Hello,

We make inhalation equipment for toxicology laboratories and sell it through dealers. They keep asking for a benchtop whole-body ozone exposure chamber for caged rats and mice, and we expect to sell 120 a year.

It must hold 0 to 8 ppm of ozone in 109 litres, steady to within 0.2 ppm, with at least 12 air changes an hour. While it holds ozone it must stay below room pressure, and its exhaust must be cleaned. It takes two rat cages of 460 x 300 x 180 mm side by side, slid in level: 15 kg in all, with eight rats. Staff want to see the animals from front and back.

The door should open at least 100 degrees, latch with one hand at no more than 50 N, and survive a 200 N shove on its open edge. Opening it must stop the ozone supply at once. If the mains fails, ventilation must run on for two hours. Even after that, carbon dioxide must stay below 1%.

Bench space is 1,000 mm wide and 750 mm deep. Height is at most 650 mm and mass at most 60 kg empty, so that two people can place it. Laboratories will stack two loaded units. Users change filters and other consumables by hand without unstacking, and no more often than every 40 hours of dosing.

Supply is 230 V through an IEC 60320 C14 inlet, rated 65 W. Intake and exhaust are G1/2 ports. IEC 61010-1 applies.

We aim for a works cost of €5,500 and can spend €5,000 on tooling. We have an assembly shop and the usual subcontractors: moulding, casting, machining, sheet metal, extrusion, thermoforming, printing, glass, coating and electronics.

Regards,
Product manager

# The design

**What the animals and the ozone ask of the air**

A chamber 660 wide, 500 deep and 330 high holds 109 litres. I set the flow at 27 L/min: 27 x 60 / 109 gives 14.9 changes an hour. At 8 ppm, about 16 mg/m³, that air carries 16 x 1.62 m³/h = 26 mg of ozone an hour. A bought corona cell of 100 mg/h leaves room for what walls and fur destroy.

The blower pulls at the outlet instead of pushing at the inlet. The intake filter's resistance then holds the chamber an estimated 30 to 45 Pa below the room, and leaks draw inward. The blower sits behind the catalyst, so it sees clean air. It gives up to 360 Pa against an estimated 220 Pa.

**Gas gear above, mains beside**

The filters decide the layout. A canister with its caps and hose tail is about 250 mm long. Lengthwise behind the chamber it makes 500 + 90 for door and grip + 250 = 840 mm, too deep for the bench. Crosswise it would fit, but it would cover the rear window. Five canisters side by side next to the chamber add 375 to 660, over the 1,000 mm width. One above another they would fit there, but the mixing vessel and a vent stand on the roof anyway and need a housing. So the gas train lies on a deck above the chamber under a housing 99.5 mm high. Controller, supply and battery go into a column 122 mm wide on the right.

**Drying only the air that meets the corona**

A corona cell wants dry air. Drying the full flow would load the desiccant with about 16 g of water an hour, at 10 g/m³. The 200 g silica gel cartridge takes up about 20 g, so it would last little over an hour. Instead a pump sends 0.5 L/min through dryer and cell. That is 0.3 g an hour, or nearly 70 hours.

The check valve stands ahead of the cell, so everything that carries ozone lies below room pressure. Both streams meet in a PTFE vessel on the chamber's roof. A ceiling fan draws chamber air up through a slotted disc and spreads the mix along the ceiling through a 3.8 mm gap at its rim.

**Five cartridges that come out backwards**

A stacked unit blocks the roof, so each cartridge leaves through the rear wall under one winged screw cap. Hoses on those caps would have to come off at each change. Three of the canisters therefore pass gas through a side port, and their rear caps are blind. The other two rear caps are the G1/2 intake and exhaust. The pump's small intake filter plugs into a union in the same wall, with a tube to the pump, and stands out 30 mm. Under the housing a stacked unit would block it.

Canisters, caps and head plate are PVC, which resists ozone at this level and joins with solvent cement. Moulds would eat the tooling budget, so they are turned and milled.

**Breathing with a flat battery**

A 77 Wh battery runs blower, mixing fan, dampers and board, 27 W, for 2.8 hours. A larger battery only postpones the end. So two 50 mm dampers spring open without current, one low in the side wall and one in the roof. Warm air rises 0.37 m between them. I estimate 7 L/min; eight rats give off about 50 mL/min of carbon dioxide, and 50 / 7,000 is 0.7%.

**Sheet and glass instead of moulds**

At 120 a year, folded sheet needs only standard press tools. The liner is stainless 304, 1.2 mm thick with a 1.5 mm front plate, TIG-welded. The frame and the door's outer skin are 1.5 mm powder-coated steel. Deck, side panels and housing are aluminium to save mass. Both windows are 5 mm toughened glass in silicone channels.

The opening is 620 mm wide. A loose tray, 613.6 x 470 inside, takes the two cages (600 x 460) and slides between guides in line with the jambs.

**A door that someone will lean on**

The door turns on two 10 mm pins, above and below its left edge. A 200 N shove acts 683 mm from the pivot. A stop on the hinge, 20 mm out, would see 6,800 N. A slotted stay under the base stops the door at 112 degrees on an arm of 109 mm: 200 x 683 / 109 = 1,250 N. The lower pin is hollow, with a section modulus of 90 mm³. With a 7 mm lever that gives 97 MPa, against a yield of about 210 for 304. The stay's 35 mm² beside its slot see 36 MPa, and the M8 core of its door screw, 4.5 mm from the pull, about 210 of some 900. Wave washers on the stay's screws add friction, which brakes the door.

The hollow silicone gasket is 10 mm high and closes to 8, with an estimated 150 N. At the latch, twice as far from the hinge, that is about 73 N. A roller on a quarter-turn lever climbs a ramp of 3 mm in 12.5, so it needs about 18 N, or under 1 N m on its 49 mm arm. With friction I expect 30 N at the grip. Base, lever and keeper are milled from 7075 and hard anodised.

**Carrying the second unit**

A loaded unit is about 57 + 15 kg, so 710 N stands on four feet. Bare 1.5 mm roof sheet would sag, so a hat section runs under each pair of feet. The worst foot stands 83 mm from the side wall: 177 N x 83 mm over about 500 mm³ gives 29 MPa, or 59 if the unit rocks on two feet, against a yield of about 160. The housing's screws pass the load to the deck, and four posts take it to the base.

**Movers, wires and interlocks**

Fans, blower, pump and dampers are bought 24 V units, so battery and mains feed the same rail. The dampers' 0.2 N m is ample against the air: 45 Pa on a 50 mm blade is under 0.1 N, or 0.0025 N m even at its rim. The silicone lip's drag comes on top and is to be tested.

Stop button, door switch, pressure switch and an ozone limit switch lie in series with the generator's relay. No software is needed to cut the ozone. Looms rise through two deck grommets. The high-voltage lead keeps away from them, and only an earth wire crosses the door hinge, through the bore of the upper pin. Hoses are 16 mm silicone and ozone lines are 4 x 6 mm PTFE.

**Build order and service**

The frame is welded, coated and given its lower hinge, feet and partition. The finished liner slides in from the front, and the deck, built up on a bench, closes it from above. Canisters, blower, hoses and column follow. The door drops onto its lower pin, then the upper hinge goes in. Covers and cartridges come last.

For service, the housing lifts off after seven screws and one earth wire. The power supply leaves on its own plate, and the door switch comes out from the front.

**Check against the brief**

- Volume 109 litres: met. Range 0 to 8 ppm: cell capacity covers it; to be tested. Steadiness of 0.2 ppm: to be tested.
- Air changes: 14.9 an hour by calculation; flow to be tested.
- Below room pressure: to be tested; the pressure switch stops ozone at 20 Pa. Cleaned exhaust: to be tested. If all power or the controller fails, the vents open at once and up to 1.7 mg of ozone leaves uncleaned, about 0.03 ppm in a 30 m³ room. A filter would choke these vents, so I ask the buyer whether this may stand.
- Cages, 15 kg, both views: cages fit, the sill is flush with the floor so that they slide in level, and both windows are there; tray load to be tested.
- Door: 112 degrees, met. Latch force: to be tested. The 200 N shove: hinge and stay hold by calculation, but about 100 N pressing down on the open edge, or 180 N at the top of a stack, tips a loose unit. The two rear brackets must be screwed down.
- Ozone stops when the door opens: met by the switch. Missed: a door lock, which the model doesn't have, so the user must purge for about 18 minutes first. Opening early puts 8 ppm in the user's face: before release the door needs a lock that holds until ozone is down to 0.1 ppm, with a key release for a power failure. Still to be worked out are the bolt's place, the pull on the grip that it must stand, and how the key reaches it. Whether the probe reads that low is to be tested.
- Mains failure: 2.8 hours, or 2.3 with the battery aged to 80%, against two: met by calculation. Carbon dioxide 0.7%: to be tested.
- Size: 824 x 629 x 573 mm over screw heads, grip and pump filter, met. Mass: the pieces add up to about 57 kg; to be weighed.
- Stacking: at most 59 MPa of about 160 in the roof stiffeners; to be tested as a whole.
- Consumables: met for the three blind caps, and for the pump's small intake filter, which pulls out of the rear wall by hand. The intake and exhaust caps turn with any hose screwed to them, so that hose comes off first. If that takes a spanner, the change by hand is missed: these two ports still need a swivel or hand-tight coupling, which isn't in the model yet. Desiccant life is nearly 70 hours by calculation, and stays over the 40 asked up to 16 g/m³ of moisture; the filters' life is to be tested.
- C14 inlet and G1/2 ports: met. Power: 24 V x 2 A = 48 W plus losses, about 55 W, within 65 W while the battery is full. Recharging during a run may add only about 10 W, so the backup supply's charging current must be specified to suit, then tested.
- IEC 61010-1: to be tested. The cooling fan's blades run about 6.5 mm behind its grille. Behind 5 mm slots ISO 13857 asks for 10, so the slots are 4 mm wide, for which 2 mm is enough. They leave a fifth less opening than 5 mm slots would; cooling is to be tested.
- Cost: not costed; €5,500 for the works and €5,000 for tooling aren't shown until the parts are quoted. Folded sheet, turned PVC and bought air movers serve it, and no piece needs a mould.

design.py (build123d, millimetres) builds the pieces and their assembly, and ends with product, the parts list, where each made piece names the folder of its shop programs. Its other words: bodies: what moves as one, the first standing still; joins: how the copies of a body hold; joints: a tree, each at 0 in the pose drawn; stops: copies that meet at the end of a range; loops: pins that close a linkage; followers: pushed along until they touch; cables: drawn only; order: each copy with the way it comes from, and how far; show: about six seconds of the product at work; along: threaded on before the wire is fixed; bends: pressed aside as the other moves; in_place: wound, tied or threaded where it sits; carries: the load of its use; yearly: how many are made in a year; spec: the ratings, loads, sizes and flows of such a product; drives: what moves each axis; tools: tool points with their payload. Part 1 of 4:

FILE: design.py
"""Benchtop whole-body ozone exposure chamber, 109 litres, 0 to 8 ppm."""
import math

from build123d import *


X, Y, Z = Vector(1, 0, 0), Vector(0, 1, 0), Vector(0, 0, 1)
ON = (Align.CENTER, Align.CENTER, Align.MIN)
UNDER = (Align.CENTER, Align.CENTER, Align.MAX)

# Sheet and fasteners
T = 1.5  # steel and aluminium sheet
THIN = 1.2  # stainless sheet
BEND = 1.5  # inside radius of folds
CORNER = BEND + T + 0.5  # a flange stops this short of a box corner
PIERCE = 2 * T + 0.5  # reach of a hole to either side of its seat
CLEAR = {3: 3.4, 4: 4.5, 5: 5.5, 8: 8.5}  # clearance holes, by thread
PITCH = {3: 0.5, 4: 0.7, 5: 0.8, 8: 1.25}
CLINCH = {4: (5.4, 7.9), 5: (6.4, 8.7)}  # shank and body of self-clinching nuts
STUD_HOLE, STUD_NECK = {3: 5, 4: 6}, 2  # over the flange of a weld stud, whose thread begins this far from the sheet
WASHER = {3: (3.2, 7, 0.5), 4: (4.3, 9, 0.8), 5: (5.3, 10, 1)}  # ISO 7089
G18, G12 = (9.73, 0.907), (20.96, 1.814)  # ISO 228 pipe threads: diameter, pitch
CORE = {4: 3.3, 5: 4.2, 8: 6.8, (12, 1.5): 10.5, G18: 8.8, G12: 19.1}  # tapping drills
EDGE, START = 0.5, 1  # chamfers of turned pieces: a broken edge, the start of a thread
RUN_OUT = 3  # a tapping drill goes this much deeper than a blind thread
DOWEL_PRESS = 0.02  # holes for m6 dowels are reamed this much under size

# Cabinet
WIDTH, HEIGHT = 820, 570
FOOT_D, FOOT_H = 50, 20
FEET_X, FEET_Y = (-327, 350), (-174, 264)
FRONT, REAR = -210, 300  # outer faces of the front plate and the rear covers
FRAME_W, FRAME_D, FRAME_Y = WIDTH - 2 * T, REAR - FRONT - 2 * T, (FRONT + REAR) / 2
MID = 245  # height of the middle of door and chamber
ROWS = (MID - 214, MID + 214)  # heights of the panel screws
BASE_RIM = 23
HOUSING_Z = 470.5  # lower edge of the top housing
PANEL_TOP = HOUSING_Z - 0.5
SPACER_H = 20
DECK_Z = HOUSING_Z - SPACER_H  # top face of the equipment deck
DECK_RIM = 46
RETURN, RETURN_L = 12, 400  # stiffening folds of the side panels
POST_W, POST_LEG, POST_TAB, POST_TAB_W = 40, 12, 34, 30
POST_Z, POST_X, POSTS_Y = FOOT_H + BEND + T, 385, (FRAME_Y - 215, FRAME_Y + 215)
BEARER_L, BEARER_FLANGE, BEARERS_Y = 640, 20, (-90, 170)
PARTITION_X, PARTITION_FLANGE = 285, 18
HOUSING_RETURN, HOUSING_LIP = 28, 19
NOTCH_W, NOTCH_H = 42, 9.5  # for the upper hinge
HAT_L, HAT_W, HAT_H, HAT_BRIM = 812, 30, 14, 14  # roof stiffeners under the feet of a stacked unit
ANGLE_LEG, ANGLE_L, ANGLE_Z = 24, 84, 482  # ties inside the housing's front corners
TIE_LEG, TIE_L = 15, 18  # ties inside the base's corners, which lead the posts' load round to the feet
VENT_L, VENT_W, VENT_PITCH, VENTS = 60, 4, 9, 9  # cooling slots
ANCHOR_X, ANCHOR_Y = 190, 270  # anti-tip brackets are screwed down here, to the bench or to the unit below
ANCHOR_W, ANCHOR_T, ANCHOR_LEG, ANCHOR_LIFT, ANCHOR_SET = 40, 3, 42, 7, 7.5  # a slot lets the foot down when it is used

# Door and control column
FACE = -264  # front face of both
FRONT_H, BEVEL_H, BEVEL_D, LIP = 446, 32, 22, 21
DOOR_W, SEAM = 695, 3
DOOR_X = (DOOR_W - WIDTH) / 2
SEAL_GAP = 8
DOOR_D = FRONT - SEAL_GAP - THIN - FACE  # over the outer skin
COLUMN_W = WIDTH - DOOR_W - SEAM
COLUMN_X, COLUMN_D = (WIDTH - COLUMN_W) / 2, FRONT + T - FACE
WINDOW_W, WINDOW_H, WINDOW_R = 575, 325, 12
REVEAL = 2  # the stainless reveal stands back from the window's edge
GLASS, GLASS_LAP, BED = 5, 12, 2.5  # pane, its lap and its silicone bed
BED_SQUEEZE = 0.8  # of both beds together
GLAZING = GLASS + 2 * BED
BEAD_W, BEAD_H, BEAD_GAP = 5, 5, 1.5  # the reveal ends in a bead of sealant, short of the glazing channel
RETAINER_L, RETAINER_STUDS = 280, 210
RETAINER_LIP, RETAINER_WEB, RETAINER_ROW, RETAINER_FOOT = 6.5, 16, 25.5, 32  # from the window's edge
GASKET_W, GASKET_H, GASKET_WALL, GASKET_OFF = 12, 10, 1.2, 12  # hollow D section, squeezed by a fifth with 150 N
BUFFER_D, BUFFER_H, BUFFER_X, BUFFER_PITCH = 12, 6, 275, 300  # they catch a slammed door before its switch bottoms
SCREEN_W, SCREEN_H, SCREEN_Z, BEZEL = 68, 107, 353, 3
DISPLAY_W, DISPLAY_H, DISPLAY_T = 76, 121, 12  # 5 inch module
STRAP_W, STRAP_L, STRAP_STUDS, SOCKET_CUT = 70, 158, (50, 144), (30, 20, 3)
PAD_T, PAD_FITTED, DISPLAY_PAD = 6, 4, (60, 100, 3)  # foam pads
STILE_W, STILE_ACCESS = 25.5, 12  # box section behind the latch
BUTTON_PITCH, BUTTONS_Z, BUTTON_D, BUTTON_HEAD = 60, (202, 125), 19, 22
BUTTON_CAP, BUTTON_DEPTH, BUTTON_TRAVEL, BUTTON_TABS, BUTTON_NAMES = 15, 30, 3, 5, ("run", "purge", "mute", "stop")

# Pivot hinges
PIVOT_X, PIVOT_Y = -398, -231
OPEN = 112  # degrees
HINGE_T, HINGE_NOSE, HINGE_W, HINGE_BACK, HINGE_INSET = 6, 12, 54, 118, 7
HINGE_HOLES = ((10, 38), (32, 38), (21, 105), (-POST_X - PIVOT_X, POSTS_Y[0] - PIVOT_Y))  # from the pivot
HINGE_SET = 1  # the plates slide this far either way, to set the gasket's squeeze
PILOTS = ((32, 56), (32, 106))  # from the pivot: pins in slots, which keep a plate from turning
PILOT_D, PILOT_PLAY, PILOT_HEAD, PILOT_L, SPACER_DOWEL = 6, 0.2, 11, 8, 28
PIN_D, PIN_L, PIN_PLAY, SHIM_D, SHIM_T = 10, 11, 0.05, 16, 1  # the lower pin's shim sets the door's height
PIN_BORE = 5  # the door's earth wire and its bullet plug pass through the upper pin
BUSH_D, BUSH_L, BUSH_FLANGE, BUSH_T, BUSH_PRESS = 12, 10, 18, 1, 0.04
BLOCK_L, BLOCK_W, BLOCK_H, BLOCK_END = 44, 18, 16, 10
SPACER_W, SPACER_L, SPACER_MID = 40, 88, (20, 72)

# Friction stay under the base: it brakes the door, and stops it on an arm of 109 about the pivot, all
STAY_EYE, STAY_POST = Vector(210, 0), Vector(250, 50)  # from the pivot: its screws in the door and in the base
STAY_W, STAY_T, STAY_PLAY, STAY_SPARE, STAY_BLOCK_L = 22, 3, 0.3, 6, 36
STAY_SHUT, STAY_OPEN = ((STAY_POST - STAY_EYE.rotate(Axis.Z, -angle)).length for angle in (0, OPEN))
STAY_SHOULDER, STAY_THREAD, STAY_HEAD, STAY_HEAD_T = 6, 12, 16, 2
FRICTION_D, FRICTION_T, STAY_SHIM_T = 18, 1, 0.2

# Roller latch
LATCH_X, LATCH_Z, LATCH_TURN = 241, 243, 90
LATCH_L, LATCH_W, LATCH_T, BOSS_D, BOSS_H = 54, 33, 12, 21, 14.2
NOSE = 43  # from the spindle to the door's edge
LATCH_HOLES = ((30, -10), (30, 10))
LATCH_PIN_D, LATCH_PIN_L, LATCH_PIN_R, LATCH_SLOT = 5, 16, 14, 4.5
GLIDE, GLIDE_D, GLIDE_L = (36, 0), 9.5, 10  # the shut lever bears on it when the grip is pulled
LATCH_PIN = (LATCH_PIN_R * math.cos(math.radians(LATCH_TURN / 2)), -LATCH_PIN_R * math.sin(math.radians(LATCH_TURN / 2)))
WAVE_ID, WAVE_OD, WAVE_T, WAVE_GAP = 10.2, 16, 0.2, 0.8  # 1.23 high when free, it presses with 30 N
SHOULDER = 12
LEVER_Z = BOSS_H + WAVE_GAP  # back of the lever, over the door's face
GRIP_L, GRIP_W, GRIP_UNDER, GRIP_TOP, GRIP_TIP = 83, 18, 12, 21, 12
HEAD_W, HEAD_T, FLARE, CRANK = 34, 18.5, (-6, 14), (-30, -12)
SPINDLE_SEAT, SPINDLE_SINK = SHOULDER - WAVE_GAP - BUSH_T, BUSH_FLANGE + 0.4
ROLLER_D, ROLLER_L, ROLLER_BORE, ROLLER_Z, AXLE_DEPTH = 13, 11.7, 6.1, 6, 11
KEEPER_X, KEEPER_L, KEEPER_H, KEEPER_POCKET, KEEPER_FOOT = 288, 24, 33, 14, 12
KEEPER_LIP = LEVER_Z + ROLLER_Z + ROLLER_D / 2  # the roller's track, over the column's face
DRAW, DWELL = 3, 4  # the ramp draws the door in, then runs level
KEEPER_HOLES, KEEPER_TAP = ((19, -10), (19, 10)), 10
BACKING_W, BACKING_L, BACKING_T = 22, 48, 3

# Chamber
CHAMBER_W, CHAMBER_D, CHAMBER_H, CHAMBER_R = 660, 500, 330, 4
FLOOR, CEILING = MID - CHAMBER_H / 2, MID + CHAMBER_H / 2
OPENING_W, OPENING_R, SILL_R = 620, 12, 2  # takes two rat cages side by side; the lower corners pass the tray
LINER_W = CHAMBER_W + 2 * THIN
LINER_BACK = FRONT + CHAMBER_D - BED  # outer face of the liner's rear wall
LINER_L = LINER_BACK - THIN - FRONT - T
LINER_Y = FRONT + T + LINER_L / 2
REAR_W, REAR_H, REAR_R, REAR_TOP_R = 600, 310, 30, 8  # rear window
REAR_Z = CEILING - REAR_H / 2
REAR_MARGIN, REAR_CLIP = 32, 28
TRAY_W, TRAY_D, TRAY_H, TRAY_T = 616, 470, 10, THIN
TRAY_END_H, TRAY_LIP = 13, 10  # the lip of each end is a grip
BALL_X, BALL_Y, BALL_D, BALL_DROP, BALL_TIP = -137, 0, 38, 10, 10  # sensor head
NECK, NECK_L, PORT_NUT_AF, PORT_NUT_T = (26, 1.5), 12, 32, 6
RELIEF_D, RELIEF_W = 24, 2.2  # thread relief of the M26 necks
PROBE, PROBE_BORE, PROBE_DEPTH = (16, 1.5), 14.5, 31
GAS_HOLE, SIDE_HOLE, SIDE_HOLE_R = 5, 3, 5.5
BALL_H = BALL_DROP + math.sqrt(BALL_D ** 2 - BALL_TIP ** 2) / 2
WASHER_T = 1  # squeezed
OUTLET_Y, OUTLET_Z = 85, 385
LIMIT_Y, LIMIT_D, LIMIT_L = 195, 30, 42  # ozone limit switch, behind the outlet
BAFFLE_L, BAFFLE_FOOT, BAFFLE_W, BAFFLE_H, BAFFLE_STUDS = 64, 24, 44, 10, 92
OUTLET_D, OUTLET_L = 32, 14
PLENUM_X, PLENUM_Y, PLENUM_D, PLENUM_WALL, PLENUM_H, LID_T = -275, 60, 180, 2, 40, 6
LID_Z = CEILING + THIN + PLENUM_H + LID_T
PLENUM_MOUTH, DIFFUSER_D, HEAD_HOLE = 168, 190, 8.2
GUARD_SLOT, GUARD_RINGS, GUARD_SPOKE = 4, (20.5, 27, 33.5), 4  # ISO 13857: a slot of 4 needs 2 to the blades
PORT_R, GLAND_ANGLE, ORIFICE, ORIFICE_R, ORIFICES = 68, 300, 10, 13, 4

# Emergency vents, one low in the right wall and one in the roof's far corner
LOW_VENT_Y, LOW_VENT_Z, HIGH_VENT_X, HIGH_VENT_Y = -85, 135, -330, 205
DAMPER_BORE, DAMPER_WALL, DAMPER_L, DAMPER_FLANGE, DAMPER_FLANGE_T, DAMPER_PCD, DAMPER_PLAY = 50, 1.5, 90, 84, 3, 72, 4
DAMPER_RING, DAMPER_GROOVE_W, DAMPER_GROOVE_H = 55, 3, 1.6
BLADE_Z, BLADE_T, BLADE_SHAFT, BLADE_TURN, ACTUATOR = 64, 2, 5, 90, (40, 36, 42)
GRILLE_SLOT, GRILLE_PITCH = 5, 7

# Gas train on the deck, all
GAS_Z, CAN_Z = 498, 515  # height of mixer and cell, and of canisters, blower and pump ports
HOSE_ID, HOSE_OD, HOSE_BEND = 16, 22, 37
TUBE_ID, TUBE_OD, TUBE_BEND = 4, 6, 30
BARB_L, BARB_D, BARB_BORE = 24, 17.4, 13
CAN_D, CAN_BORE, CAN_L, CAN_PITCH = 60, 52, 160, 75
CAN_THREAD, CAN_CORE, CAN_MOUTH, CAN_MOUTH_L, CAN_THREAD_L, CAN_LEAD = (54, 1.5), 52.4, 55, 4, 15, (0.4, 0.7)
CAP_T, CAP_PLUG, CAP_GROOVE, CAP_GROOVE_D, CAP_RECESS, HUB_D, HUB_L = 8, 12, 3.5, 51.6, 44, 22, 6
CAP_RING, CARTRIDGE_D = 51, 51  # the ring is squeezed by 15%; a cartridge's gaskets lie outside the caps' recess
REAR_CAP_T, WING_H, WING_T, WING_HUB, WING_R, PORT_TAP = 4, 19, 10, 30, 12, 20  # a rear cap is turned by two wings
WING_TOP = REAR_CAP_T + WING_H
CANS_X = [290 - k * CAN_PITCH for k in range(5)]  # particle filter, catalyst, carbon, dust filter, dryer
WELL_D, WELL_DEPTH = 68, 15  # room for the fingers round each rear cap
CAN_END, CAN_PLAY, RACK_PLAY = REAR - 2 * T - WELL_DEPTH, 0.1, 1.5  # the canisters are loaded through the deck's rear wall
SPIGOT_D, SPIGOT_L, SPIGOT_LEAD = 58, 10, 0.3  # a turned end, whose shoulder stops on the head plate
SIDE_PORT, SIDE_PORT_BORE, SIDE_PORT_BACK, SIDE_BOSS_L = 20, 14, 30, 14
SOCKET_FLOOR, NIPPLE_FLOAT = CAN_BORE / 2 + 1, 0.2  # a side port is a blind socket; the head plate sets the pitch, and the nipple floats in its cement
PORTED_L, NIPPLE_L = CAN_L + SIDE_PORT_BACK, CAN_PITCH - 2 * (SOCKET_FLOOR + NIPPLE_FLOAT)
CLOCK_D, CLOCK_L, CLOCK_DEPTH, CLOCK_OUT = 4, 35, 10, 37  # the dryer's side boss lies on this pin while the cement sets
CANS_L = [PORTED_L, PORTED_L, CAN_L, CAN_L, PORTED_L]
HUBS_Y = [CAN_END - length - CAP_T - HUB_L for length in CANS_L]
PORT_RECESS, SPOOL_RIM, SPOOL_WAIST, SPOOL_BORE, SPOOL_HOLE, SPOOL_HOLES = 3, 6, 38, 28, 12, 4
RACK_X, RACK_Y, RACK_L, RACK_H, RACK_FOOT = CANS_X[2], 165, 390, 50, 25
HEAD_PLATE_H, HEAD_PLATE_T, HEAD_PLATE_HOLES, HEAD_PLATE_TAP = 76, WELL_DEPTH + SPIGOT_L, (3 * CAN_PITCH, 52), 11
MIXER_D, MIXER_BORE, MIXER_H, MIXER_ROOF, MIXER_FLANGE, MIXER_FLANGE_T, MIXER_PCD = 64, 44, 62, 8, 88, 8, 76
MIXER_SEAT, MIXER_SEAT_H, MIXER_EDGE = 49, 1.6, 2
RISER_X, TURN_Y, CROSS_Y = 365, 5, -180
SAMPLE_X, UNION, UNION_L = 378, (12, 1), 24
INTAKE_L, INTAKE_HEX = 30, 6  # union for the pump's filter, inside and outside the rear wall
FLOW_D, FLOW_L, DRYNESS_D, DRYNESS_L = 28, 60, 20, 35
BLOWER_Y, BLOWER_D, BLOWER_T, BLOWER_THROW, BLOWER_SPOUT, BLOWER_MOTOR, BLOWER_PCD = -35, 90, 26, 33, 46, 34, 52
BLOWER_TILT = 20  # degrees that its spout points down
BRACKET_W, BRACKET_H, BRACKET_FOOT = 70, 100, 28
PUMP_X, PUMP_Y, PUMP_W, PUMP_H, PUMP_HEAD, PUMP_AXIS, PUMP_THROW, PUMP_ROD, PUMP_PORTS = -110, 125, 30, 42, 12, 19, 1, 17, 14
CRANK_Z, MEMBRANE_D, MEMBRANE_T, MEMBRANE_SQUEEZE = PUMP_AXIS - PUMP_THROW, 28, 1.2, 0.2
MOTOR_D, MOTOR_L = 28, 53
PLATE_W, PLATE_L, PLATE_OFF, MOUNT_D, MOUNT_H, MOUNT_GRID = 70, 96, 18, 15, 15, (50, 76)
CELL_X, CELL_Y, CELL_L, CELL_W, CELL_GRID, CELL_POST = -100, -55, 100, 40, (50, 60), 20
CELL_D, TERMINAL_D, TERMINAL_H, HV_LEAD, BOOT_D, BOOT_L = 22, 6, 20, 3.5, 9.5, 20
DRIVER_X, DRIVER_Y, DRIVER, DRIVER_HOLES = -185, -95, (45, 70, 28), 84
INSERT, COLLET = 17, 5.92  # a tube goes this far into a push-in fitting, whose collet grips it
FITTING_H, TAIL_AF, TAIL_HEX, TAIL_THREAD, TAIL_L = 19, 26, 8, 13, 31
SUCTION_Y, SUCTION_D, SUCTION_BASE, SUCTION_COVER, SUCTION_H, SUCTION_PORTS = -74, 85, 22, 64, 55, 46  # pressure switch, with its diaphragm upright

# Electrics, all
FAN_S, FAN_T, FAN_PITCH, FAN_BORE, FAN_HUB, FAN_FLANGE, FAN_POST = 80, 25, 71.5, 76.4, 35, 4, 20
COOLING_X, COOLING_Z = -200, 510
SUPPLY, SUPPLY_HOLES, SUPPLY_STEP, SUPPLY_PITCH, SUPPLY_X, SUPPLY_Y = (159, 97, 30), (117, 77), 17, 9.5, 352, 60
SUPPLY_TAP = 2  # a screw that goes deeper into the supply's base can touch live parts
CARRIER_L, CARRIER_STUDS = 196, 178  # the plate that the supply lifts out on
BACKUP, BACKUP_HOLES, BACKUP_FLANGE, BACKUP_Y, BACKUP_Z = (150, 100, 40), (162, 70), 2, 85, 160
INLET_CUT, INLET_SCREWS, INLET_DEPTH, INLET_X, INLET_Z = (27.5, 47.5), 40, 24, 352, 85  # IEC 60320 C14
INLET_WINDOW, INLET_BRACKET_W, INLET_BRACKET_LEG, INLET_BRACKET_H = (53, 54.5, 3), 72, 25, 130  # the inlet stays on the frame when the cover comes off
ALARM_Z, ALARM_WINDOW, ALARM_FRONT, ALARM_BACK, ALARM_CUP = 135, 22, 9.5, 6.5, 3.5  # GX12 socket for a remote alarm
BOARD_L, BOARD_W, BOARD_R, BOARD_T, BOARD_Y, BOARD_Z, BOARD_POST = 150, 110, 3, 1.6, -70, 280, 10
BOARD_HOLES = [(x, y) for x in (-70, 0, 70) for y in (-50, 50)]
SOCKETS = {"door": (-58, 40), "pressure switch": (-46, 40), "pressure": (-32, 40), "probe": (-15, 40), "generator": (-1, 40),
           "mixing fan": (11, 40), "high vent": (23, 40), "pump": (35, 40), "cooling fan": (47, 40), "blower": (58, 38),
           "display": (-62, 22), "run": (-62, 8), "purge": (-62, -6), "mute": (-62, -20), "stop": (-62, -34),
           "limit": (-56, -46), "flow": (-41, -46), "dryness": (-26, -46), "backup": (-12, -46), "low vent": (14, -48), "alarm": (46, -48), "supply": (58, -38)}
GROMMET, LARGE_GROMMET = (20, 15), (35, 28)  # hole and bore
LOOM_X, LOOMS_Y, LOOM_Z = 335, (-165, 232), 468
SADDLE_W, SADDLE_H, SADDLES_X = 24, 29, ((240, 70, -110), (230, 20))
SWITCH_X, SWITCH_Z, SWITCH_D, SWITCH_L, SWITCH_TRAVEL, SWITCH_OVER = 240, 439, 12, 30, 4, 5
SWITCH_PLATE, SWITCH_SCREWS, SWITCH_HATCH, SWITCH_SLACK = (54, 18, 3), 38, 17, 70  # the switch comes out to the front, with its nut and plug
LUG_T, HOOD_EARTH_X = 0.75, -270


def seat(point, out, along=None):
    """A place on a face, with z pointing out of the work."""
    return Location(Plane(point, along or (Y if abs(out.X) > 0.5 else X), out))


def grid(home, across, up):
    """Four places on a rectangle round home."""
    return [home * Pos(x * across / 2, y * up / 2) for x in (-1, 1) for y in (-1, 1)]


def ring(home, radius, count, start=0):
    return [home * Rot(0, 0, start + 360 * k / count) * Pos(radius, 0) for k in range(count)]


def raised(places, height):
    return [at * Pos(0, 0, height) for at in places]


def behind(places, depth):
    """The same places on the far side of the work, facing the other way."""
    return [at * Location((0, 0, -depth), (180, 0, 0)) for at in places]


def within(home, *lists):
    """Places as the piece that stands at home has them."""
    return [home.inverse() * at for places in lists for at in places]


def every(groups):
    return [at for places in groups.values() for at in places]


# Where the pieces stand
BASE_AT, DECK_AT, HOUSING_AT = Pos(0, FRAME_Y, FOOT_H), Pos(0, FRAME_Y, DECK_Z - T), Pos(0, 0, HOUSING_Z)
PANEL_Z = (FOOT_H + PANEL_TOP) / 2
SIDES = [seat((s * WIDTH / 2, FRAME_Y, PANEL_Z), s * X, s * Y) for s in (-1, 1)]
POSTS = [seat((s * (FRAME_W / 2 - T), y, POST_Z), Z, -s * X) for s in (-1, 1) for y in POSTS_Y]
BEARERS = [Pos(DOOR_X, y, FOOT_H + T) for y in BEARERS_Y]
PARTITION_AT = Pos(PARTITION_X, FRAME_Y, FOOT_H + T)
HATS = [Pos(0, y, HEIGHT - T) for y in FEET_Y]
ANGLES = [seat((s * FRAME_W / 2, FACE + BEVEL_D + T, ANGLE_Z), Z, along) for s, along in ((-1, X), (1, Y))]
TIES = [seat((x * (FRAME_W / 2 - T), FRAME_Y + y * (FRAME_D / 2 - T), POST_Z), Z, along) for x, y, along in ((-1, -1, X), (1, -1, Y), (1, 1, -X), (-1, 1, -Y))]
FEET = [Pos(x, y, FOOT_H) for x in FEET_X for y in FEET_Y]
ANCHORS = [Pos(s * ANCHOR_X, REAR, ANCHOR_LIFT) for s in (-1, 1)]
REAR_SPLIT = PARTITION_X + PARTITION_FLANGE / 2
REAR_FRAME_AT = seat((DOOR_X, REAR - T, REAR_Z), Y, -X)
COVER_W = WIDTH / 2 - REAR_SPLIT - 0.5
COVER_AT = seat(((WIDTH - COVER_W) / 2, REAR - T, PANEL_Z), Y, -X)
DOOR_AT, COLUMN_AT = Pos(DOOR_X, FACE, MID), Pos(COLUMN_X, FACE, MID)
DOOR_ENDS = [Pos(DOOR_X + x, FACE, MID) for x in (-DOOR_W / 2, DOOR_W / 2 - T)]
STILE_AT = Pos(-STILE_W, 0) * DOOR_ENDS[1]
COLUMN_ENDS = [Pos(COLUMN_X + x, FACE, MID) for x in (-COLUMN_W / 2, COLUMN_W / 2 - T)]
DOOR_GLASS_AT, REAR_GLASS_AT = seat((DOOR_X, FACE + T, MID), Y, -X), seat((DOOR_X, LINER_BACK, REAR_Z), Y, -X)
INNER_AT = seat((DOOR_X, FACE + DOOR_D, MID), Y, -X)
REVEALS = [INNER_AT * Rot(0, 0, a) for a in (0, 180)]
TUB_AT, ROOF_AT = Pos(DOOR_X, LINER_Y, FLOOR - THIN), Pos(DOOR_X, LINER_Y, CEILING)
FRONT_PLATE_AT = seat((DOOR_X, FRONT + T, MID), -Y)
BUFFERS = [seat((BUFFER_X, FRONT, MID + s * BUFFER_PITCH / 2), Y) for s in (-1, 1)]
TRAY_AT = Pos(DOOR_X, LINER_Y, FLOOR)
TRAY_ENDS = [TRAY_AT * Rot(0, 0, a) * Pos(0, TRAY_D / 2) for a in (0, 180)]
TRAY_GUIDES = [TRAY_AT * Rot(0, 0, a) * Pos(OPENING_W / 2, 0) for a in (0, 180)]
RETAINERS = {"door": [DOOR_GLASS_AT * Rot(0, 0, a) * Pos(0, WINDOW_W / 2 + RETAINER_ROW) for a in (90, 270)],
             "rear": [REAR_GLASS_AT * Rot(0, 0, a) * Pos(0, REAR_W / 2 + RETAINER_ROW) for a in (90, 270)]
             + [REAR_GLASS_AT * Rot(0, 0, a) * Pos(s * REAR_W / 4, REAR_H / 2 + RETAINER_ROW) for a in (0, 180) for s in (-1, 1)]}
HINGES = [Pos(PIVOT_X, PIVOT_Y, z) for z in (FOOT_H - HINGE_T, HOUSING_Z)]
PILOT_SEATS = [[Pos(PIVOT_X + x, PIVOT_Y + y, z) for x, y in PILOTS] for z in (FOOT_H + T, DECK_Z)]
PINS = [seat((PIVOT_X, PIVOT_Y, FOOT_H), Z), seat((PIVOT_X, PIVOT_Y, HOUSING_Z), -Z)]
DOOR_PIVOTS = [seat((PIVOT_X, PIVOT_Y, MID + s * FRONT_H / 2), s * Z) for s in (-1, 1)]
STAY_SEATS = [Pos(STAY_EYE) * DOOR_PIVOTS[0], Pos(STAY_POST) * behind(PINS[:1], 0)[0]]  # under the door, under the base
STAY_BLOCKS = behind(STAY_SEATS, T)
STAY_WAY = (STAY_POST - STAY_EYE).normalized()
STAY_AT = seat(Vector(PIVOT_X, PIVOT_Y, FOOT_H - FRICTION_T - STAY_T) + STAY_EYE, Z, STAY_WAY)
# Each screw carries two friction washers, a shim and a wave washer; on the base's screw the stay runs between the friction washers
FRICTION_WASHERS = [STAY_SEATS[0], *raised(STAY_SEATS[:1], FRICTION_T), STAY_SEATS[1], *raised(STAY_SEATS[1:], FRICTION_T + STAY_T)]
STAY_SHIMS = raised(FRICTION_WASHERS[1::2], FRICTION_T)
BLOCKS = [Pos(PIVOT_X, PIVOT_Y, z) for z in (MID - FRONT_H / 2 + T, MID + FRONT_H / 2 - T - BLOCK_H)]
LATCH_AT, KEEPER_AT = seat((LATCH_X, FACE, LATCH_Z), -Y), seat((KEEPER_X, FACE, LATCH_Z), -Y)
LEVER_AT = LATCH_AT * Pos(0, 0, LEVER_Z)
AXLE_AT = LEVER_AT * seat((NOSE, 0, ROLLER_Z), X)
DISPLAY_AT = seat((COLUMN_X, FACE + T, SCREEN_Z), Y, -X)
BUTTONS = [seat((COLUMN_X + s * BUTTON_PITCH / 2, FACE, z), -Y) for z in BUTTONS_Z for s in (-1, 1)]
BALL_AT = Pos(BALL_X, BALL_Y, CEILING - WASHER_T)
BOSSES = [seat((DOOR_X + LINER_W / 2, y, OUTLET_Z), X) for y in (OUTLET_Y, LIMIT_Y)]
TAIL_AT, LIMIT_AT = raised(BOSSES, OUTLET_L)
BAFFLE_AT = seat((DOOR_X + CHAMBER_W / 2, OUTLET_Y, OUTLET_Z), -X)
DAMPERS = {"low vent": seat((DOOR_X + LINER_W / 2, LOW_VENT_Y, LOW_VENT_Z), X, -Z), "high vent": Pos(HIGH_VENT_X, HIGH_VENT_Y, CEILING + THIN)}
PLENUM_AT, LID_AT = Pos(PLENUM_X, PLENUM_Y, CEILING + THIN), Pos(PLENUM_X, PLENUM_Y, LID_Z)
PORTS = {name: LID_AT * Rot(0, 0, angle) * Pos(PORT_R, 0) for name, angle in (("relief", 135), ("pressure", 180), ("switch", 210), ("gland", GLAND_ANGLE))}
PORT_THREADS = {"relief": G18, "pressure": G18, "switch": G18, "gland": (12, 1.5)}
AIR_PORT, OZONE_PORT = (LID_AT * seat(way * MIXER_D / 2 + Z * (GAS_Z - LID_Z), way) for way in (-Y, X))
FANS = [seat((PLENUM_X, PLENUM_Y, LID_Z - LID_T - FAN_POST), -Z), seat((COOLING_X, REAR - 2 * T, COOLING_Z), -Y)]  # mixing, cooling
DIFFUSER_AT = FANS[0] * Pos(0, 0, FAN_T)
RACK_AT, HEAD_PLATE_AT = Pos(RACK_X, RACK_Y, DECK_Z), seat((RACK_X, CAN_END + WELL_DEPTH, CAN_Z), Y)
CANS = [seat((x, CAN_END - length / 2, CAN_Z), Y, side) for x, length, side in zip(CANS_X, CANS_L, (-X, X, X, X, -X))]
FRONT_CAPS = [seat((x, CAN_END - length, CAN_Z), -Y) for x, length in zip(CANS_X, CANS_L)]
REAR_CAPS = [seat((x, CAN_END, CAN_Z), Y) for x in CANS_X]
FILLINGS = raised(FRONT_CAPS, -CAN_L / 2)
PORTED, PLAIN = ([k for k, length in enumerate(CANS_L) if length == kind] for kind in (PORTED_L, CAN_L))
NIPPLE_AT, SIDE_BOSS_AT = (seat((CANS_X[k] - SOCKET_FLOOR - gap, CAN_END - SIDE_PORT_BACK, CAN_Z), -X) for k, gap in ((0, NIPPLE_FLOAT), (4, 0)))
CLOCK_AT = seat((CANS_X[4] - CLOCK_OUT, CAN_END - SPIGOT_L, CAN_Z - (SIDE_PORT + CLOCK_D) / 2), -Y)
DRYNESS_AT = FRONT_CAPS[4] * Pos(0, 0, CAP_T + HUB_L)
CHECK_VALVE_AT = DRYNESS_AT * Pos(0, 0, DRYNESS_L)
SPOUT = Y.rotate(Axis.X, -BLOWER_TILT)
BLOWER_AT = seat((CANS_X[2] - BLOWER_T / 2, BLOWER_Y, CAN_Z), X, SPOUT)
SUCTION_AT = seat((PORTS["switch"].position.X - SUCTION_BASE / 2, SUCTION_Y, CAN_Z), X)
SUCTION_PORT, ROOM_PORT = (SUCTION_AT * seat((s * SUCTION_PORTS, 0, SUCTION_BASE / 2), s * X) for s in (1, -1))
BRACKETS = [Pos(at.position.X, at.position.Y, DECK_Z) * Rot(0, 0, 90) for at in (BLOWER_AT, SUCTION_AT)]
UNION_AT = seat((SAMPLE_X, REAR - T, CAN_Z), Y)
PLATE_AT = Pos(PUMP_X, PUMP_Y + PLATE_OFF, DECK_Z + MOUNT_H)
PUMP_AT = Pos(PUMP_X, PUMP_Y, DECK_Z + MOUNT_H + T)
PUMP_IN, PUMP_OUT = (PUMP_AT * seat((s * PUMP_PORTS / 2, PUMP_W / 2, PUMP_H + PUMP_HEAD / 2), Y) for s in (-1, 1))
INTAKE_AT = seat((PUMP_IN.position.X, REAR - T, CAN_Z), Y)
MOUNTS = grid(Pos(PUMP_X, PUMP_Y + PLATE_OFF, DECK_Z), *MOUNT_GRID)
CELL_AT, DRIVER_AT = Pos(CELL_X, CELL_Y, DECK_Z + CELL_POST), Pos(DRIVER_X, DRIVER_Y, DECK_Z)
BOOT_AT = Pos(CELL_X, CELL_Y + CELL_L / 2 - 5, GAS_Z + CELL_D / 2)
CARRIER_AT = Pos(SUPPLY_X, SUPPLY_Y, FOOT_H + T) * Rot(0, 0, 90)
SUPPLY_AT = CARRIER_AT * Pos(0, 0, T)
BACKUP_AT = seat((PARTITION_X + T, BACKUP_Y, BACKUP_Z), X)
INLET_BRACKET_AT = Pos(INLET_X, REAR - 2 * T, FOOT_H + T)
INLET_AT, ALARM_AT = seat((INLET_X, REAR - 2 * T, INLET_Z), Y, -X), seat((INLET_X, REAR - 3 * T, ALARM_Z), Y, -X)
BOARD_AT = seat((PARTITION_X + BOARD_POST, BOARD_Y, BOARD_Z), X)
SWITCH_AT = seat((SWITCH_X, FRONT - T, SWITCH_Z), -Y)
GROMMETS = {"deck": [*[Pos(LOOM_X, y, DECK_Z) for y in LOOMS_Y], Pos(SAMPLE_X, LIMIT_Y, DECK_Z)],
            "partition": [seat((PARTITION_X + T, BOARD_Y + SOCKETS["door"][0], SWITCH_Z - 12), X)]}
LARGE_GROMMETS = [Pos(RISER_X, OUTLET_Y, DECK_Z), Pos(BALL_X, BALL_Y, DECK_Z)]  # for the riser, and over the probe for its box spanner
SADDLES = [Pos(x, y, DECK_Z) for y, row in zip(LOOMS_Y, SADDLES_X) for x in row]
FITTINGS = [SIDE_BOSS_AT * Pos(0, 0, SIDE_BOSS_L), OZONE_PORT, PORTS["switch"], SUCTION_PORT]


def spot(place, *shift):
    return (place * Pos(*shift)).position


# Hoses and tubes, corner by corner
HOSES = {
    "riser": [spot(TAIL_AT, 0, 0, TAIL_HEX + 1), (RISER_X, OUTLET_Y, OUTLET_Z), (RISER_X, OUTLET_Y, CAN_Z), (RISER_X, TURN_Y, CAN_Z),
              (CANS_X[0], TURN_Y, CAN_Z), (CANS_X[0], HUBS_Y[0] - 1, CAN_Z)],
    "suction": [(CANS_X[1], HUBS_Y[1] - 1, CAN_Z), (CANS_X[1], BLOWER_Y, CAN_Z), spot(BLOWER_AT, 0, 0, BLOWER_T + 1)],
    "exhaust": [spot(BLOWER_AT, BLOWER_SPOUT + 1, BLOWER_THROW, BLOWER_T / 2), (CANS_X[2], BLOWER_Y - BLOWER_THROW / SPOUT.Z, CAN_Z), (CANS_X[2], HUBS_Y[2] - 1, CAN_Z)],
    "air": [(CANS_X[3], HUBS_Y[3] - 1, CAN_Z), (CANS_X[3], CROSS_Y, CAN_Z), (PLENUM_X, CROSS_Y, GAS_Z), spot(AIR_PORT, 0, 0, FLOW_L + 1)]}
STUB = FITTING_H - INSERT  # a tube ends this far from the seat of its fitting
TUBES = {
    "intake": [spot(PUMP_IN, 0, 0, STUB), spot(INTAKE_AT, 0, 0, INSERT - INTAKE_L)],
    "pump": [spot(PUMP_OUT, 0, 0, STUB), (PUMP_OUT.position.X, CAN_END - SIDE_PORT_BACK, CAN_Z), spot(FITTINGS[0], 0, 0, STUB)],
    "feed": [spot(CHECK_VALVE_AT, 0, 0, FITTING_H + STUB), (CANS_X[4], CROSS_Y + 18, CAN_Z), (CELL_X, CROSS_Y + 18, GAS_Z), (CELL_X, CELL_Y - CELL_L / 2 - STUB, GAS_Z)],
    "ozone": [(CELL_X, CELL_Y + CELL_L / 2 + STUB, GAS_Z), (CELL_X, PLENUM_Y, GAS_Z), spot(OZONE_PORT, 0, 0, STUB)],
    "sample": [spot(LIMIT_AT, 0, 0, LIMIT_L + STUB), (SAMPLE_X, LIMIT_Y, OUTLET_Z), (SAMPLE_X, LIMIT_Y, CAN_Z), spot(UNION_AT, 0, 0, INSERT - UNION_L)],
    "pressure": [spot(PORTS["switch"], 0, 0, STUB), spot(PORTS["switch"], 0, 0, CAN_Z - LID_Z), spot(SUCTION_PORT, 0, 0, STUB)]}
CLAMPS = [seat(end, (Vector(near) - Vector(end)).normalized()) * Pos(0, 0, 6) for corners in HOSES.values() for end, near in (corners[:2], corners[:-3:-1])]

# Screw seats, under the heads
SIDE_SCREWS = [[seat((s * WIDTH / 2, FRAME_Y + y, z), s * X) for s in (-1, 1) for y in (-170, 0, 170)] for z in ROWS]
FRONT_SCREWS = [[seat((DOOR_X + x, FRONT, z), -Y) for x in (-310, -103, 103, 310)] for z in ROWS]
REAR_SCREWS = [[seat((DOOR_X + x, REAR, z), Y) for x in (-300, 0, 300)] for z in ROWS]
COVER_SCREWS = [[seat((COVER_AT.position.X + x, REAR, z), Y) for x in (-22, 22)] for z in ROWS]
COLUMN_SCREWS = [seat((COLUMN_X + x, FRONT + 2 * T, z), Y) for x in (-30, 30) for z in ROWS]
INNER_SCREWS = [seat((DOOR_X + x, FRONT - SEAL_GAP, z), Y) for x in (-285, -95, 95, 285) for z in ROWS]
HOUSING_SCREWS = ([seat((s * WIDTH / 2, FRAME_Y + y, HOUSING_Z + 13), s * X) for s in (-1, 1) for y in (-170, 170)]
                  + [seat((x, REAR, HEIGHT - 11), Y) for x in (-300, 0, 300)])
PARTITION_SCREWS = [[seat((PARTITION_X + 10, FRAME_Y + y, z), way) for y in (-180, 200)] for z, way in ((FOOT_H, -Z), (DECK_Z, Z))]
POST_SEATS = [Pos(s * POST_X, y, DECK_Z) for s in (-1, 1) for y in POSTS_Y]
HINGE_WASHERS = [[seat((PIVOT_X + x, PIVOT_Y + y, z), way) for x, y in HINGE_HOLES] for z, way in ((FOOT_H - HINGE_T, -Z), (HOUSING_Z + HINGE_T, Z))]
HINGE_SEATS = [raised(HINGE_WASHERS[0], -HINGE_T), raised(HINGE_WASHERS[1], -HINGE_T - SPACER_H)]
ANCHOR_SEATS = [seat((s * ANCHOR_X, REAR, ROWS[0]), Y) for s in (-1, 1)]
STACK_SEATS = [Pos(s * ANCHOR_X, ANCHOR_Y, HEIGHT) for s in (-1, 1)]  # these screws take the brackets of a stacked unit
RACK_SCREWS = [RACK_AT * Pos(s * HEAD_PLATE_HOLES[0] / 2, RACK_FOOT - 10, T) for s in (-1, 1)]
HEAD_PLATE_SEATS = grid(HEAD_PLATE_AT, *HEAD_PLATE_HOLES)
BRACKET_SCREWS = [[at * Pos(s * 26, 18, T) for s in (-1, 1)] for at in BRACKETS]
BLOWER_SCREWS = behind(ring(BLOWER_AT, BLOWER_PCD / 2, 3, 90), T)
SUCTION_SCREWS = [BRACKETS[1] * at for at in within(BRACKETS[0], BLOWER_SCREWS)]
SWITCH_SEATS = [SWITCH_AT * Pos(s * SWITCH_SCREWS / 2, 0) for s in (-1, 1)]
DAMPER_SEATS = {name: ring(at, DAMPER_PCD / 2, 4, 45) for name, at in DAMPERS.items()}
PUMP_SCREWS = behind([PUMP_AT * Pos(s * 9, 0) for s in (-1, 1)], T)
CELL_POSTS = grid(Pos(CELL_X, CELL_Y, DECK_Z), *CELL_GRID)
DRIVER_SCREWS = [DRIVER_AT * Pos(0, s * DRIVER_HOLES / 2, 2) for s in (-1, 1)]
MIXER_SEATS = ring(LID_AT, MIXER_PCD / 2, 3, 60)
FAN_HOLES = [grid(at, FAN_PITCH, FAN_PITCH) for at in FANS]
SUPPLY_SCREWS = behind(grid(SUPPLY_AT, *SUPPLY_HOLES), T)
CARRIER_SEATS = [CARRIER_AT * Pos(s * CARRIER_STUDS / 2, 0) for s in (-1, 1)]
BACKUP_SEATS = grid(BACKUP_AT, *BACKUP_HOLES)
INLET_SEATS = [INLET_AT * Pos(s * INLET_SCREWS / 2, 0) for s in (-1, 1)]
BOARD_SEATS = [BOARD_AT * Pos(x, y) for x, y in BOARD_HOLES]
LATCH_SEATS, KEEPER_SEATS = [LATCH_AT * Pos(*p) for p in LATCH_HOLES], [KEEPER_AT * Pos(*p) for p in KEEPER_HOLES]
BACKINGS = behind([LATCH_AT * Pos(LATCH_HOLES[0][0], 0), KEEPER_AT * Pos(KEEPER_HOLES[0][0], 0)], T)
STRAP_SEATS = grid(DISPLAY_AT, *STRAP_STUDS)
RETAINER_SEATS = {name: [at * Pos(s * RETAINER_STUDS / 2, 0) for at in places for s in (-1, 1)] for name, places in RETAINERS.items()}
BAFFLE_SEATS = [BAFFLE_AT * Pos(s * BAFFLE_STUDS / 2, 0) for s in (-1, 1)]

# Earth studs, one for each end of each wire, with x along the lug: clinched in base and deck, welded to the covers; the coat is masked round them
BASE_EARTHS = {name: seat((x, y, FOOT_H + T), Z, along) for name, x, y, along in (
    ("inlet", 379, 228, -X), ("supply", 374, 200, -Y), ("Service cover-1", 322, 205, Y), ("Deck-1", 348, 176, -X), ("Side panel-2", 325, -142, X),
    ("Column fascia-1", 385, -142, -Y), ("Side panel-1", -350, 54, -Y), ("Rear frame-1", -146, 235, -X))}
CLINCHED_EARTHS = {"Base pan-1": list(BASE_EARTHS.values()),
                   "Deck-1": [seat((348, 176, DECK_Z - T), -Z, -X), seat((HOOD_EARTH_X, FEET_Y[1], DECK_Z), Z, -X), seat((-336, -100, DECK_Z), Z, -Y)]}
STEEL_EARTHS = {"Service cover-1": [seat((322, REAR - T, 190), -Y, Z)], "Column fascia-1": [seat((385, FACE + T, 95), Y, -Z)],
                "Rear frame-1": [seat((-200, REAR - T, 55), -Y, X)], "Door skin-1": [seat((-392, FACE + T, 330), Y, Z)]}
ALUMINIUM_STUDS = {"Side panel-1": [seat((-FRAME_W / 2, 0, 60), X, Y)], "Side panel-2": [seat((FRAME_W / 2, -115, 110), -X, -Y)],
                   "Roof stiffener-2": [seat((HOOD_EARTH_X - 54, FEET_Y[1], HEIGHT - T - HAT_H), -Z, X)]}
LUGS = {**CLINCHED_EARTHS, **{host: raised(places, 1) for host, places in {**STEEL_EARTHS, **ALUMINIUM_STUDS}.items()}}

# Fasteners, by the piece or the job that they belong to
NUTS_M4 = {"Base pan-1": behind(SIDE_SCREWS[0] + FRONT_SCREWS[0] + REAR_SCREWS[0] + COVER_SCREWS[0], 2 * T),
           "Deck-1": behind(SIDE_SCREWS[1] + FRONT_SCREWS[1] + REAR_SCREWS[1] + COVER_SCREWS[1] + HOUSING_SCREWS + RACK_SCREWS, 2 * T)
           + behind(BRACKET_SCREWS[0] + BRACKET_SCREWS[1], 2 * T) + behind(MOUNTS + CELL_POSTS, T) + behind(DRIVER_SCREWS, 2 + T),
           "Partition-1": behind(PARTITION_SCREWS[0] + PARTITION_SCREWS[1], 2 * T) + behind(BACKUP_SEATS, T),
           "Column fascia-1": behind(COLUMN_SCREWS, 2 * T),
           "Door skin-1": behind(INNER_SCREWS, THIN + T)}
HARD_NUTS = {"Front plate-1": behind(SWITCH_SEATS, 2 * T)}  # only hardened nuts clinch in stainless sheet
NUTS_M5 = {"Base pan-1": behind(HINGE_SEATS[0], T) + behind(ANCHOR_SEATS, 2 * T), "Deck-1": behind(HINGE_SEATS[1][:-1], T), "Top housing-1": behind(STACK_SEATS, T),
           **{f"Post-{k + 1}": behind([at], 2 * T) for k, at in enumerate(POST_SEATS)}}
SCREWS_M4 = {"partition": PARTITION_SCREWS[0], "deck": PARTITION_SCREWS[1], "liner": FRONT_SCREWS[0] + FRONT_SCREWS[1], "column": COLUMN_SCREWS,
             "rack": RACK_SCREWS, "blower": BRACKET_SCREWS[0], "suction": BRACKET_SCREWS[1], "driver": DRIVER_SCREWS,
             "backup": raised(BACKUP_SEATS, BACKUP_FLANGE), "door": INNER_SCREWS, "switch": SWITCH_SEATS,
             "rear": REAR_SCREWS[0] + REAR_SCREWS[1], "cover": COVER_SCREWS[0] + COVER_SCREWS[1],
             "sides": SIDE_SCREWS[0] + SIDE_SCREWS[1], "housing": HOUSING_SCREWS}
SCREWS_M5 = {"latch": behind(LATCH_SEATS, T + BACKING_T), "keeper": behind(KEEPER_SEATS, T + BACKING_T),
             "anchor": raised(ANCHOR_SEATS, ANCHOR_T), "stack": STACK_SEATS}
SCREWS_M3 = {"board": raised(BOARD_SEATS, BOARD_T), "pump": PUMP_SCREWS, "blower": BLOWER_SCREWS, "suction": SUCTION_SCREWS}
FAN_SCREWS = {"mixing": raised(FAN_HOLES[0][::3], FAN_T), "cooling": behind(FAN_HOLES[1], T)}
DIFFUSER_SCREWS = raised(FAN_HOLES[0][1:3], FAN_T + THIN)
FAN_POSTS = raised(FAN_HOLES[0], -FAN_POST)
STAINLESS_STUDS = {"Rear wall-1": RETAINER_SEATS["rear"], "Liner tub-1": BAFFLE_SEATS + DAMPER_SEATS["low vent"], "Liner roof-1": DAMPER_SEATS["high vent"]}
CLINCH_STUDS = {host: raised(places + (CARRIER_SEATS if host == "Base pan-1" else []), -T) for host, places in CLINCHED_EARTHS.items()}
STEEL_STUDS = {**STEEL_EARTHS, "Door skin-1": STEEL_EARTHS["Door skin-1"] + RETAINER_SEATS["door"]}
WASHER_NUTS = {"rear": raised(RETAINER_SEATS["rear"], THIN), "door": raised(RETAINER_SEATS["door"], THIN), "vessel": raised(MIXER_SEATS, MIXER_FLANGE_T),
               "supply": raised(CARRIER_SEATS, T), **{name: raised(places, DAMPER_FLANGE_T) for name, places in DAMPER_SEATS.items()},
               **{host: raised(places, LUG_T) for host, places in LUGS.items()}}
NUTS_M3 = {"strap": raised(STRAP_SEATS, T + WASHER[3][2]), "inlet": behind(INLET_SEATS, T)}
BUSHES = {"door": DOOR_PIVOTS, "lever": raised([LEVER_AT], SPINDLE_SEAT)}

# Sections and outlines that several pieces share
def folded(corners, t=T, r=BEND):
    """Section of a folded sheet. The corners lie on one face, with the metal to their left."""
    points = [Vector(*p) for p in corners]
    lefts = [Z.cross(b - a).normalized() for a, b in zip(points, points[1:])]
    pairs = list(zip(lefts[:1] + lefts, lefts + lefts[-1:]))
    others = [p + (a + b) * t / (1 + a.dot(b)) for p, (a, b) in zip(points, pairs)]
    with BuildSketch() as section:
        Polygon(*[(p.X, p.Y) for p in points + others[::-1]], align=None)
        for near, far, (a, b) in list(zip(points, others, pairs))[1:-1]:
            inner, outer = (far, near) if a.cross(b).Z > 0 else (near, far)
            fillet(section.vertices().sort_by_distance(inner)[0], r)
            fillet(section.vertices().sort_by_distance(outer)[0], r + t)
    return section.sketch


def channel(width, left, right=None, t=T, r=BEND):
    return folded([(-width / 2, left), (-width / 2, 0), (width / 2, 0), (width / 2, right or left)], t, r)


def ledge(width, height, t=THIN):
    """An upright with a flange along its top."""
    return folded([(width, height), (0, height), (0, 0)], t, t)


def hat(width, height, brim, t=T):
    """Brims on y = 0; width and height are inside the crown."""
    return folded([(-width / 2 - brim, 0), (-width / 2, 0), (-width / 2, height), (width / 2, height), (width / 2, 0), (width / 2 + brim, 0)], t, t)


def front_corners(depth):
    """Door and column from the side: flat, bevel, face, bevel, flat."""
    top, face = FRONT_H / 2, FRONT_H / 2 - BEVEL_H
    return [(depth, top), (BEVEL_D, top), (0, face), (0, -face), (BEVEL_D, -top), (depth, -top)]


def front_section(depth):
    return folded([(depth, FRONT_H / 2 - LIP), *front_corners(depth), (depth, LIP - FRONT_H / 2)])


def rear_window():
    with BuildSketch() as window:
        Rectangle(REAR_W, REAR_H)
        fillet(window.vertices().group_by(Axis.Y)[0], REAR_R)
        fillet(window.vertices().group_by(Axis.Y)[-1], REAR_TOP_R)
    return window.sketch


def cooling_slots():
    with BuildSketch() as slots:
        with GridLocations(0, VENT_PITCH, 1, VENTS):
            SlotOverall(VENT_L, VENT_W)
    return slots.sketch


def grille(d, width, pitch):
    rows = int((d - width) / 2 / pitch)
    with BuildSketch() as slots:
        for k in range(-rows, rows + 1):
            with Locations((0, k * pitch)):
                SlotOverall(round(2 * math.sqrt((d / 2) ** 2 - (k * pitch) ** 2)), width)
    return slots.sketch


def barb(z, length=BARB_L):
    """Half section of a tail for a 16 mm hose, from its root at z up to its tip."""
    tip = z + length
    return [(HOSE_ID / 2, z), (HOSE_ID / 2, tip - 8), (BARB_D / 2, tip - 6), (BARB_D / 2, tip - 4.5), (HOSE_ID / 2 - 0.4, tip)]


# Frame and covers
def make_base_pan():
    with BuildPart() as pan:
        with BuildSketch(Plane.XZ):
            add(channel(FRAME_W, BASE_RIM))
        extrude(amount=FRAME_D / 2 - CORNER, both=True)
        with BuildSketch(Plane.YZ):
            add(channel(FRAME_D, BASE_RIM))
        extrude(amount=FRAME_W / 2 - CORNER, both=True)
        with BuildSketch(*within(BASE_AT, [Pos(SUPPLY_X, BOARD_Y - 15, FOOT_H)])):  # cooling air enters under the board
            add(cooling_slots())
        extrude(amount=T, mode=Mode.SUBTRACT)
        for places, d in ((NUTS_M4["Base pan-1"], CLINCH[4][0]), (NUTS_M5["Base pan-1"], CLINCH[5][0]), (FEET + STAY_SEATS[1:], CLEAR[8]),
                          (CLINCH_STUDS["Base pan-1"], 4), (PILOT_SEATS[0], PILOT_D + PILOT_PLAY), (COLUMN_SCREWS + PARTITION_SCREWS[0], CLEAR[4]),
                          (SUPPLY_SCREWS, 7)):  # the heads of the last lie in theirs
            with Locations(*within(BASE_AT, places)):
                Hole(d / 2, PIERCE)
    return pan.part


def make_bearer():
    """Z section that carries the liner's floor."""
    rise = FLOOR - THIN - FOOT_H - T
    with BuildPart() as bearer:
        with BuildSketch(Plane.YZ):
            add(folded([(-BEARER_FLANGE, 0), (0, 0), (0, rise - T), (BEARER_FLANGE - T, rise - T)]))
        extrude(amount=BEARER_L / 2, both=True)
    return bearer.part


def make_post():
    height = DECK_Z - T - POST_Z
    with BuildPart() as post:
        with BuildSketch():
            add(folded([(POST_LEG, POST_W / 2), (0, POST_W / 2), (0, -POST_W / 2), (POST_LEG, -POST_W / 2)]))
        extrude(amount=height - CORNER - 1)
        with BuildSketch(Plane.XZ):
            add(folded([(POST_TAB, height), (0, height), (0, 0)]))
        extrude(amount=POST_TAB_W / 2, both=True)
        with Locations(*within(POSTS[0], NUTS_M5["Post-1"])):
            Hole(CLINCH[5][0] / 2, PIERCE)
    return post.part


def make_inlet_bracket():
    """A channel that stands on the base's floor, spot-welded to its rear flange."""
    with BuildPart() as bracket:
        with BuildSketch():
            add(channel(INLET_BRACKET_W, INLET_BRACKET_LEG), rotation=180)
        extrude(amount=INLET_BRACKET_H)
        Box(INLET_BRACKET_W, 2 * (CORNER + 1), BEND, align=ON, mode=Mode.SUBTRACT)  # clears the base's fold
        with BuildSketch(*within(INLET_BRACKET_AT, [INLET_AT])):
            RectangleRounded(*INLET_CUT, 2)
        extrude(amount=-T, mode=Mode.SUBTRACT)
        for places, d in ((INLET_SEATS, CLEAR[3]), ([ALARM_AT], UNION[0] + 0.2), (raised(COVER_SCREWS[0], -2 * T), CLINCH[4][1] + 2)):
            with Locations(*within(INLET_BRACKET_AT, places)):
                Hole(d / 2, PIERCE)
    return bracket.part


def make_partition():
    height = DECK_Z - FOOT_H - 2 * T
    with BuildPart() as wall:
        with BuildSketch(Plane.XZ):
            add(folded([(PARTITION_FLANGE, height), (0, height), (0, 0), (PARTITION_FLANGE, 0)]))
        extrude(amount=FRAME_D / 2 - CORNER - 1, both=True)
        with BuildSketch(Plane.XY.offset(PANEL_Z - FOOT_H - T)):
            add(folded([(PARTITION_FLANGE, FRAME_D / 2), (0, FRAME_D / 2), (0, -FRAME_D / 2), (PARTITION_FLANGE, -FRAME_D / 2)]))
        extrude(amount=RETURN_L / 2 - 2, both=True)
        for places, d in ((NUTS_M4["Partition-1"], CLINCH[4][0]), (raised(BOARD_SEATS, -BOARD_POST), 4.2),
                          (GROMMETS["partition"], GROMMET[0]), ([TAIL_AT, LIMIT_AT], TAIL_AF + 14),
                          (raised([DAMPERS["low vent"]], OUTLET_L), DAMPER_FLANGE + DAMPER_PLAY)):
            with Locations(*within(PARTITION_AT, places)):
                Hole(d / 2, 2 * PIERCE)
    return wall.part


def make_deck():
    """Equipment tray; its rear flange is the top housing's back wall."""
    with BuildPart() as deck:
        with BuildSketch(Plane.XZ):
            add(channel(FRAME_W, DECK_RIM))
        extrude(amount=FRAME_D / 2 - CORNER, both=True)
        with BuildSketch(Plane.YZ):
            add(channel(FRAME_D, PANEL_TOP - DECK_Z + T, HEIGHT - BEND - DECK_Z))
        extrude(amount=FRAME_W / 2 - CORNER, both=True)
        with BuildSketch(*within(DECK_AT, [Pos(RISER_X, -125, DECK_Z) * Rot(0, 0, 90)])):
            with GridLocations(0, VENT_PITCH, 1, VENTS - 3):
                SlotOverall(VENT_L - 20, VENT_W)
        extrude(amount=-T, mode=Mode.SUBTRACT)
        with BuildSketch(*within(DECK_AT, FANS[1:])):
            add(grille(FAN_BORE, GUARD_SLOT, VENT_PITCH - 1))
        extrude(amount=-T, mode=Mode.SUBTRACT)
        for places, d in ((NUTS_M4["Deck-1"], CLINCH[4][0]), (NUTS_M5["Deck-1"], CLINCH[5][0]), (CLINCH_STUDS["Deck-1"], 4), (POST_SEATS, CLEAR[5]),
                          (COLUMN_SCREWS + PARTITION_SCREWS[1] + FAN_HOLES[1] + HEAD_PLATE_SEATS, CLEAR[4]), (PILOT_SEATS[1], PILOT_D + PILOT_PLAY),
                          (GROMMETS["deck"], GROMMET[0]), (LARGE_GROMMETS, LARGE_GROMMET[0]), (raised(REAR_CAPS, WELL_DEPTH), WELL_D),
                          ([UNION_AT, INTAKE_AT], UNION[0] + 0.2), ([Pos(PLENUM_X, PLENUM_Y, DECK_Z)], PLENUM_D + 10),
                          ([Pos(HIGH_VENT_X, HIGH_VENT_Y, DECK_Z)], DAMPER_FLANGE + DAMPER_PLAY)):
            with Locations(*within(DECK_AT, places)):
                Hole(d / 2, PIERCE)
    return deck.part


def make_side_panel():
    with BuildPart() as panel:
        with BuildSketch():
            Rectangle(FRAME_D, PANEL_TOP - FOOT_H)
            with GridLocations(FRAME_D, 0, 2, 1):  # bend reliefs
                Rectangle(2 * CORNER + 1, RETURN_L + 2 * T, mode=Mode.SUBTRACT)
        extrude(amount=-T)
        with BuildSketch(Plane.XZ):
            add(folded([(FRAME_D / 2, -RETURN), (FRAME_D / 2, 0), (-FRAME_D / 2, 0), (-FRAME_D / 2, -RETURN)]))
        extrude(amount=RETURN_L / 2, both=True)
        with Locations(*within(SIDES[1], *SIDE_SCREWS)):
            Hole(CLEAR[4] / 2, PIERCE)
    return panel.part


def make_top_housing():
    """A hood, open at the back; an angle is spot-welded behind the slit at each front corner."""
    front, height = FACE + BEVEL_D, HEIGHT - HOUSING_Z
    with BuildPart() as housing:
        with BuildSketch(Plane.YZ):
            add(folded([(REAR, height - HOUSING_LIP), (REAR, height), (front, height), (front, height / 2)]))
        extrude(amount=WIDTH / 2 - CORNER, both=True)
        with BuildSketch(Plane.YZ):  # the front wall fills the width between the sides
            add(folded([(front, height - CORNER), (front, 0), (front + HOUSING_RETURN, 0)]))
        extrude(amount=WIDTH / 2 - T - 0.2, both=True)
        with BuildSketch(Plane.XZ.offset(-front - CORNER)):
            add(folded([(WIDTH / 2, 0), (WIDTH / 2, height), (-WIDTH / 2, height), (-WIDTH / 2, 0)]))
        extrude(amount=front - REAR + 2 * CORNER)
        with Locations(*[(s * (WIDTH - T) / 2, (front + REAR) / 2, 0) for s in (-1, 1)]):  # the sides close the corners
            Box(T, REAR - front, height - CORNER, align=ON)
        with Locations((-WIDTH / 2, front, 0)):
            Box(NOTCH_W, FRONT + 5 - front, NOTCH_H, align=Align.MIN, mode=Mode.SUBTRACT)
        with Locations((-WIDTH / 2, front, 0)):  # the hinge plate runs on behind the notch
            Box(NOTCH_W + 14, HOUSING_RETURN, CORNER, align=Align.MIN, mode=Mode.SUBTRACT)
        for places, d in ((HOUSING_SCREWS, CLEAR[4]), (STACK_SEATS, CLINCH[5][0])):
            with Locations(*within(HOUSING_AT, places)):
                Hole(d / 2, PIERCE)
    return housing.part
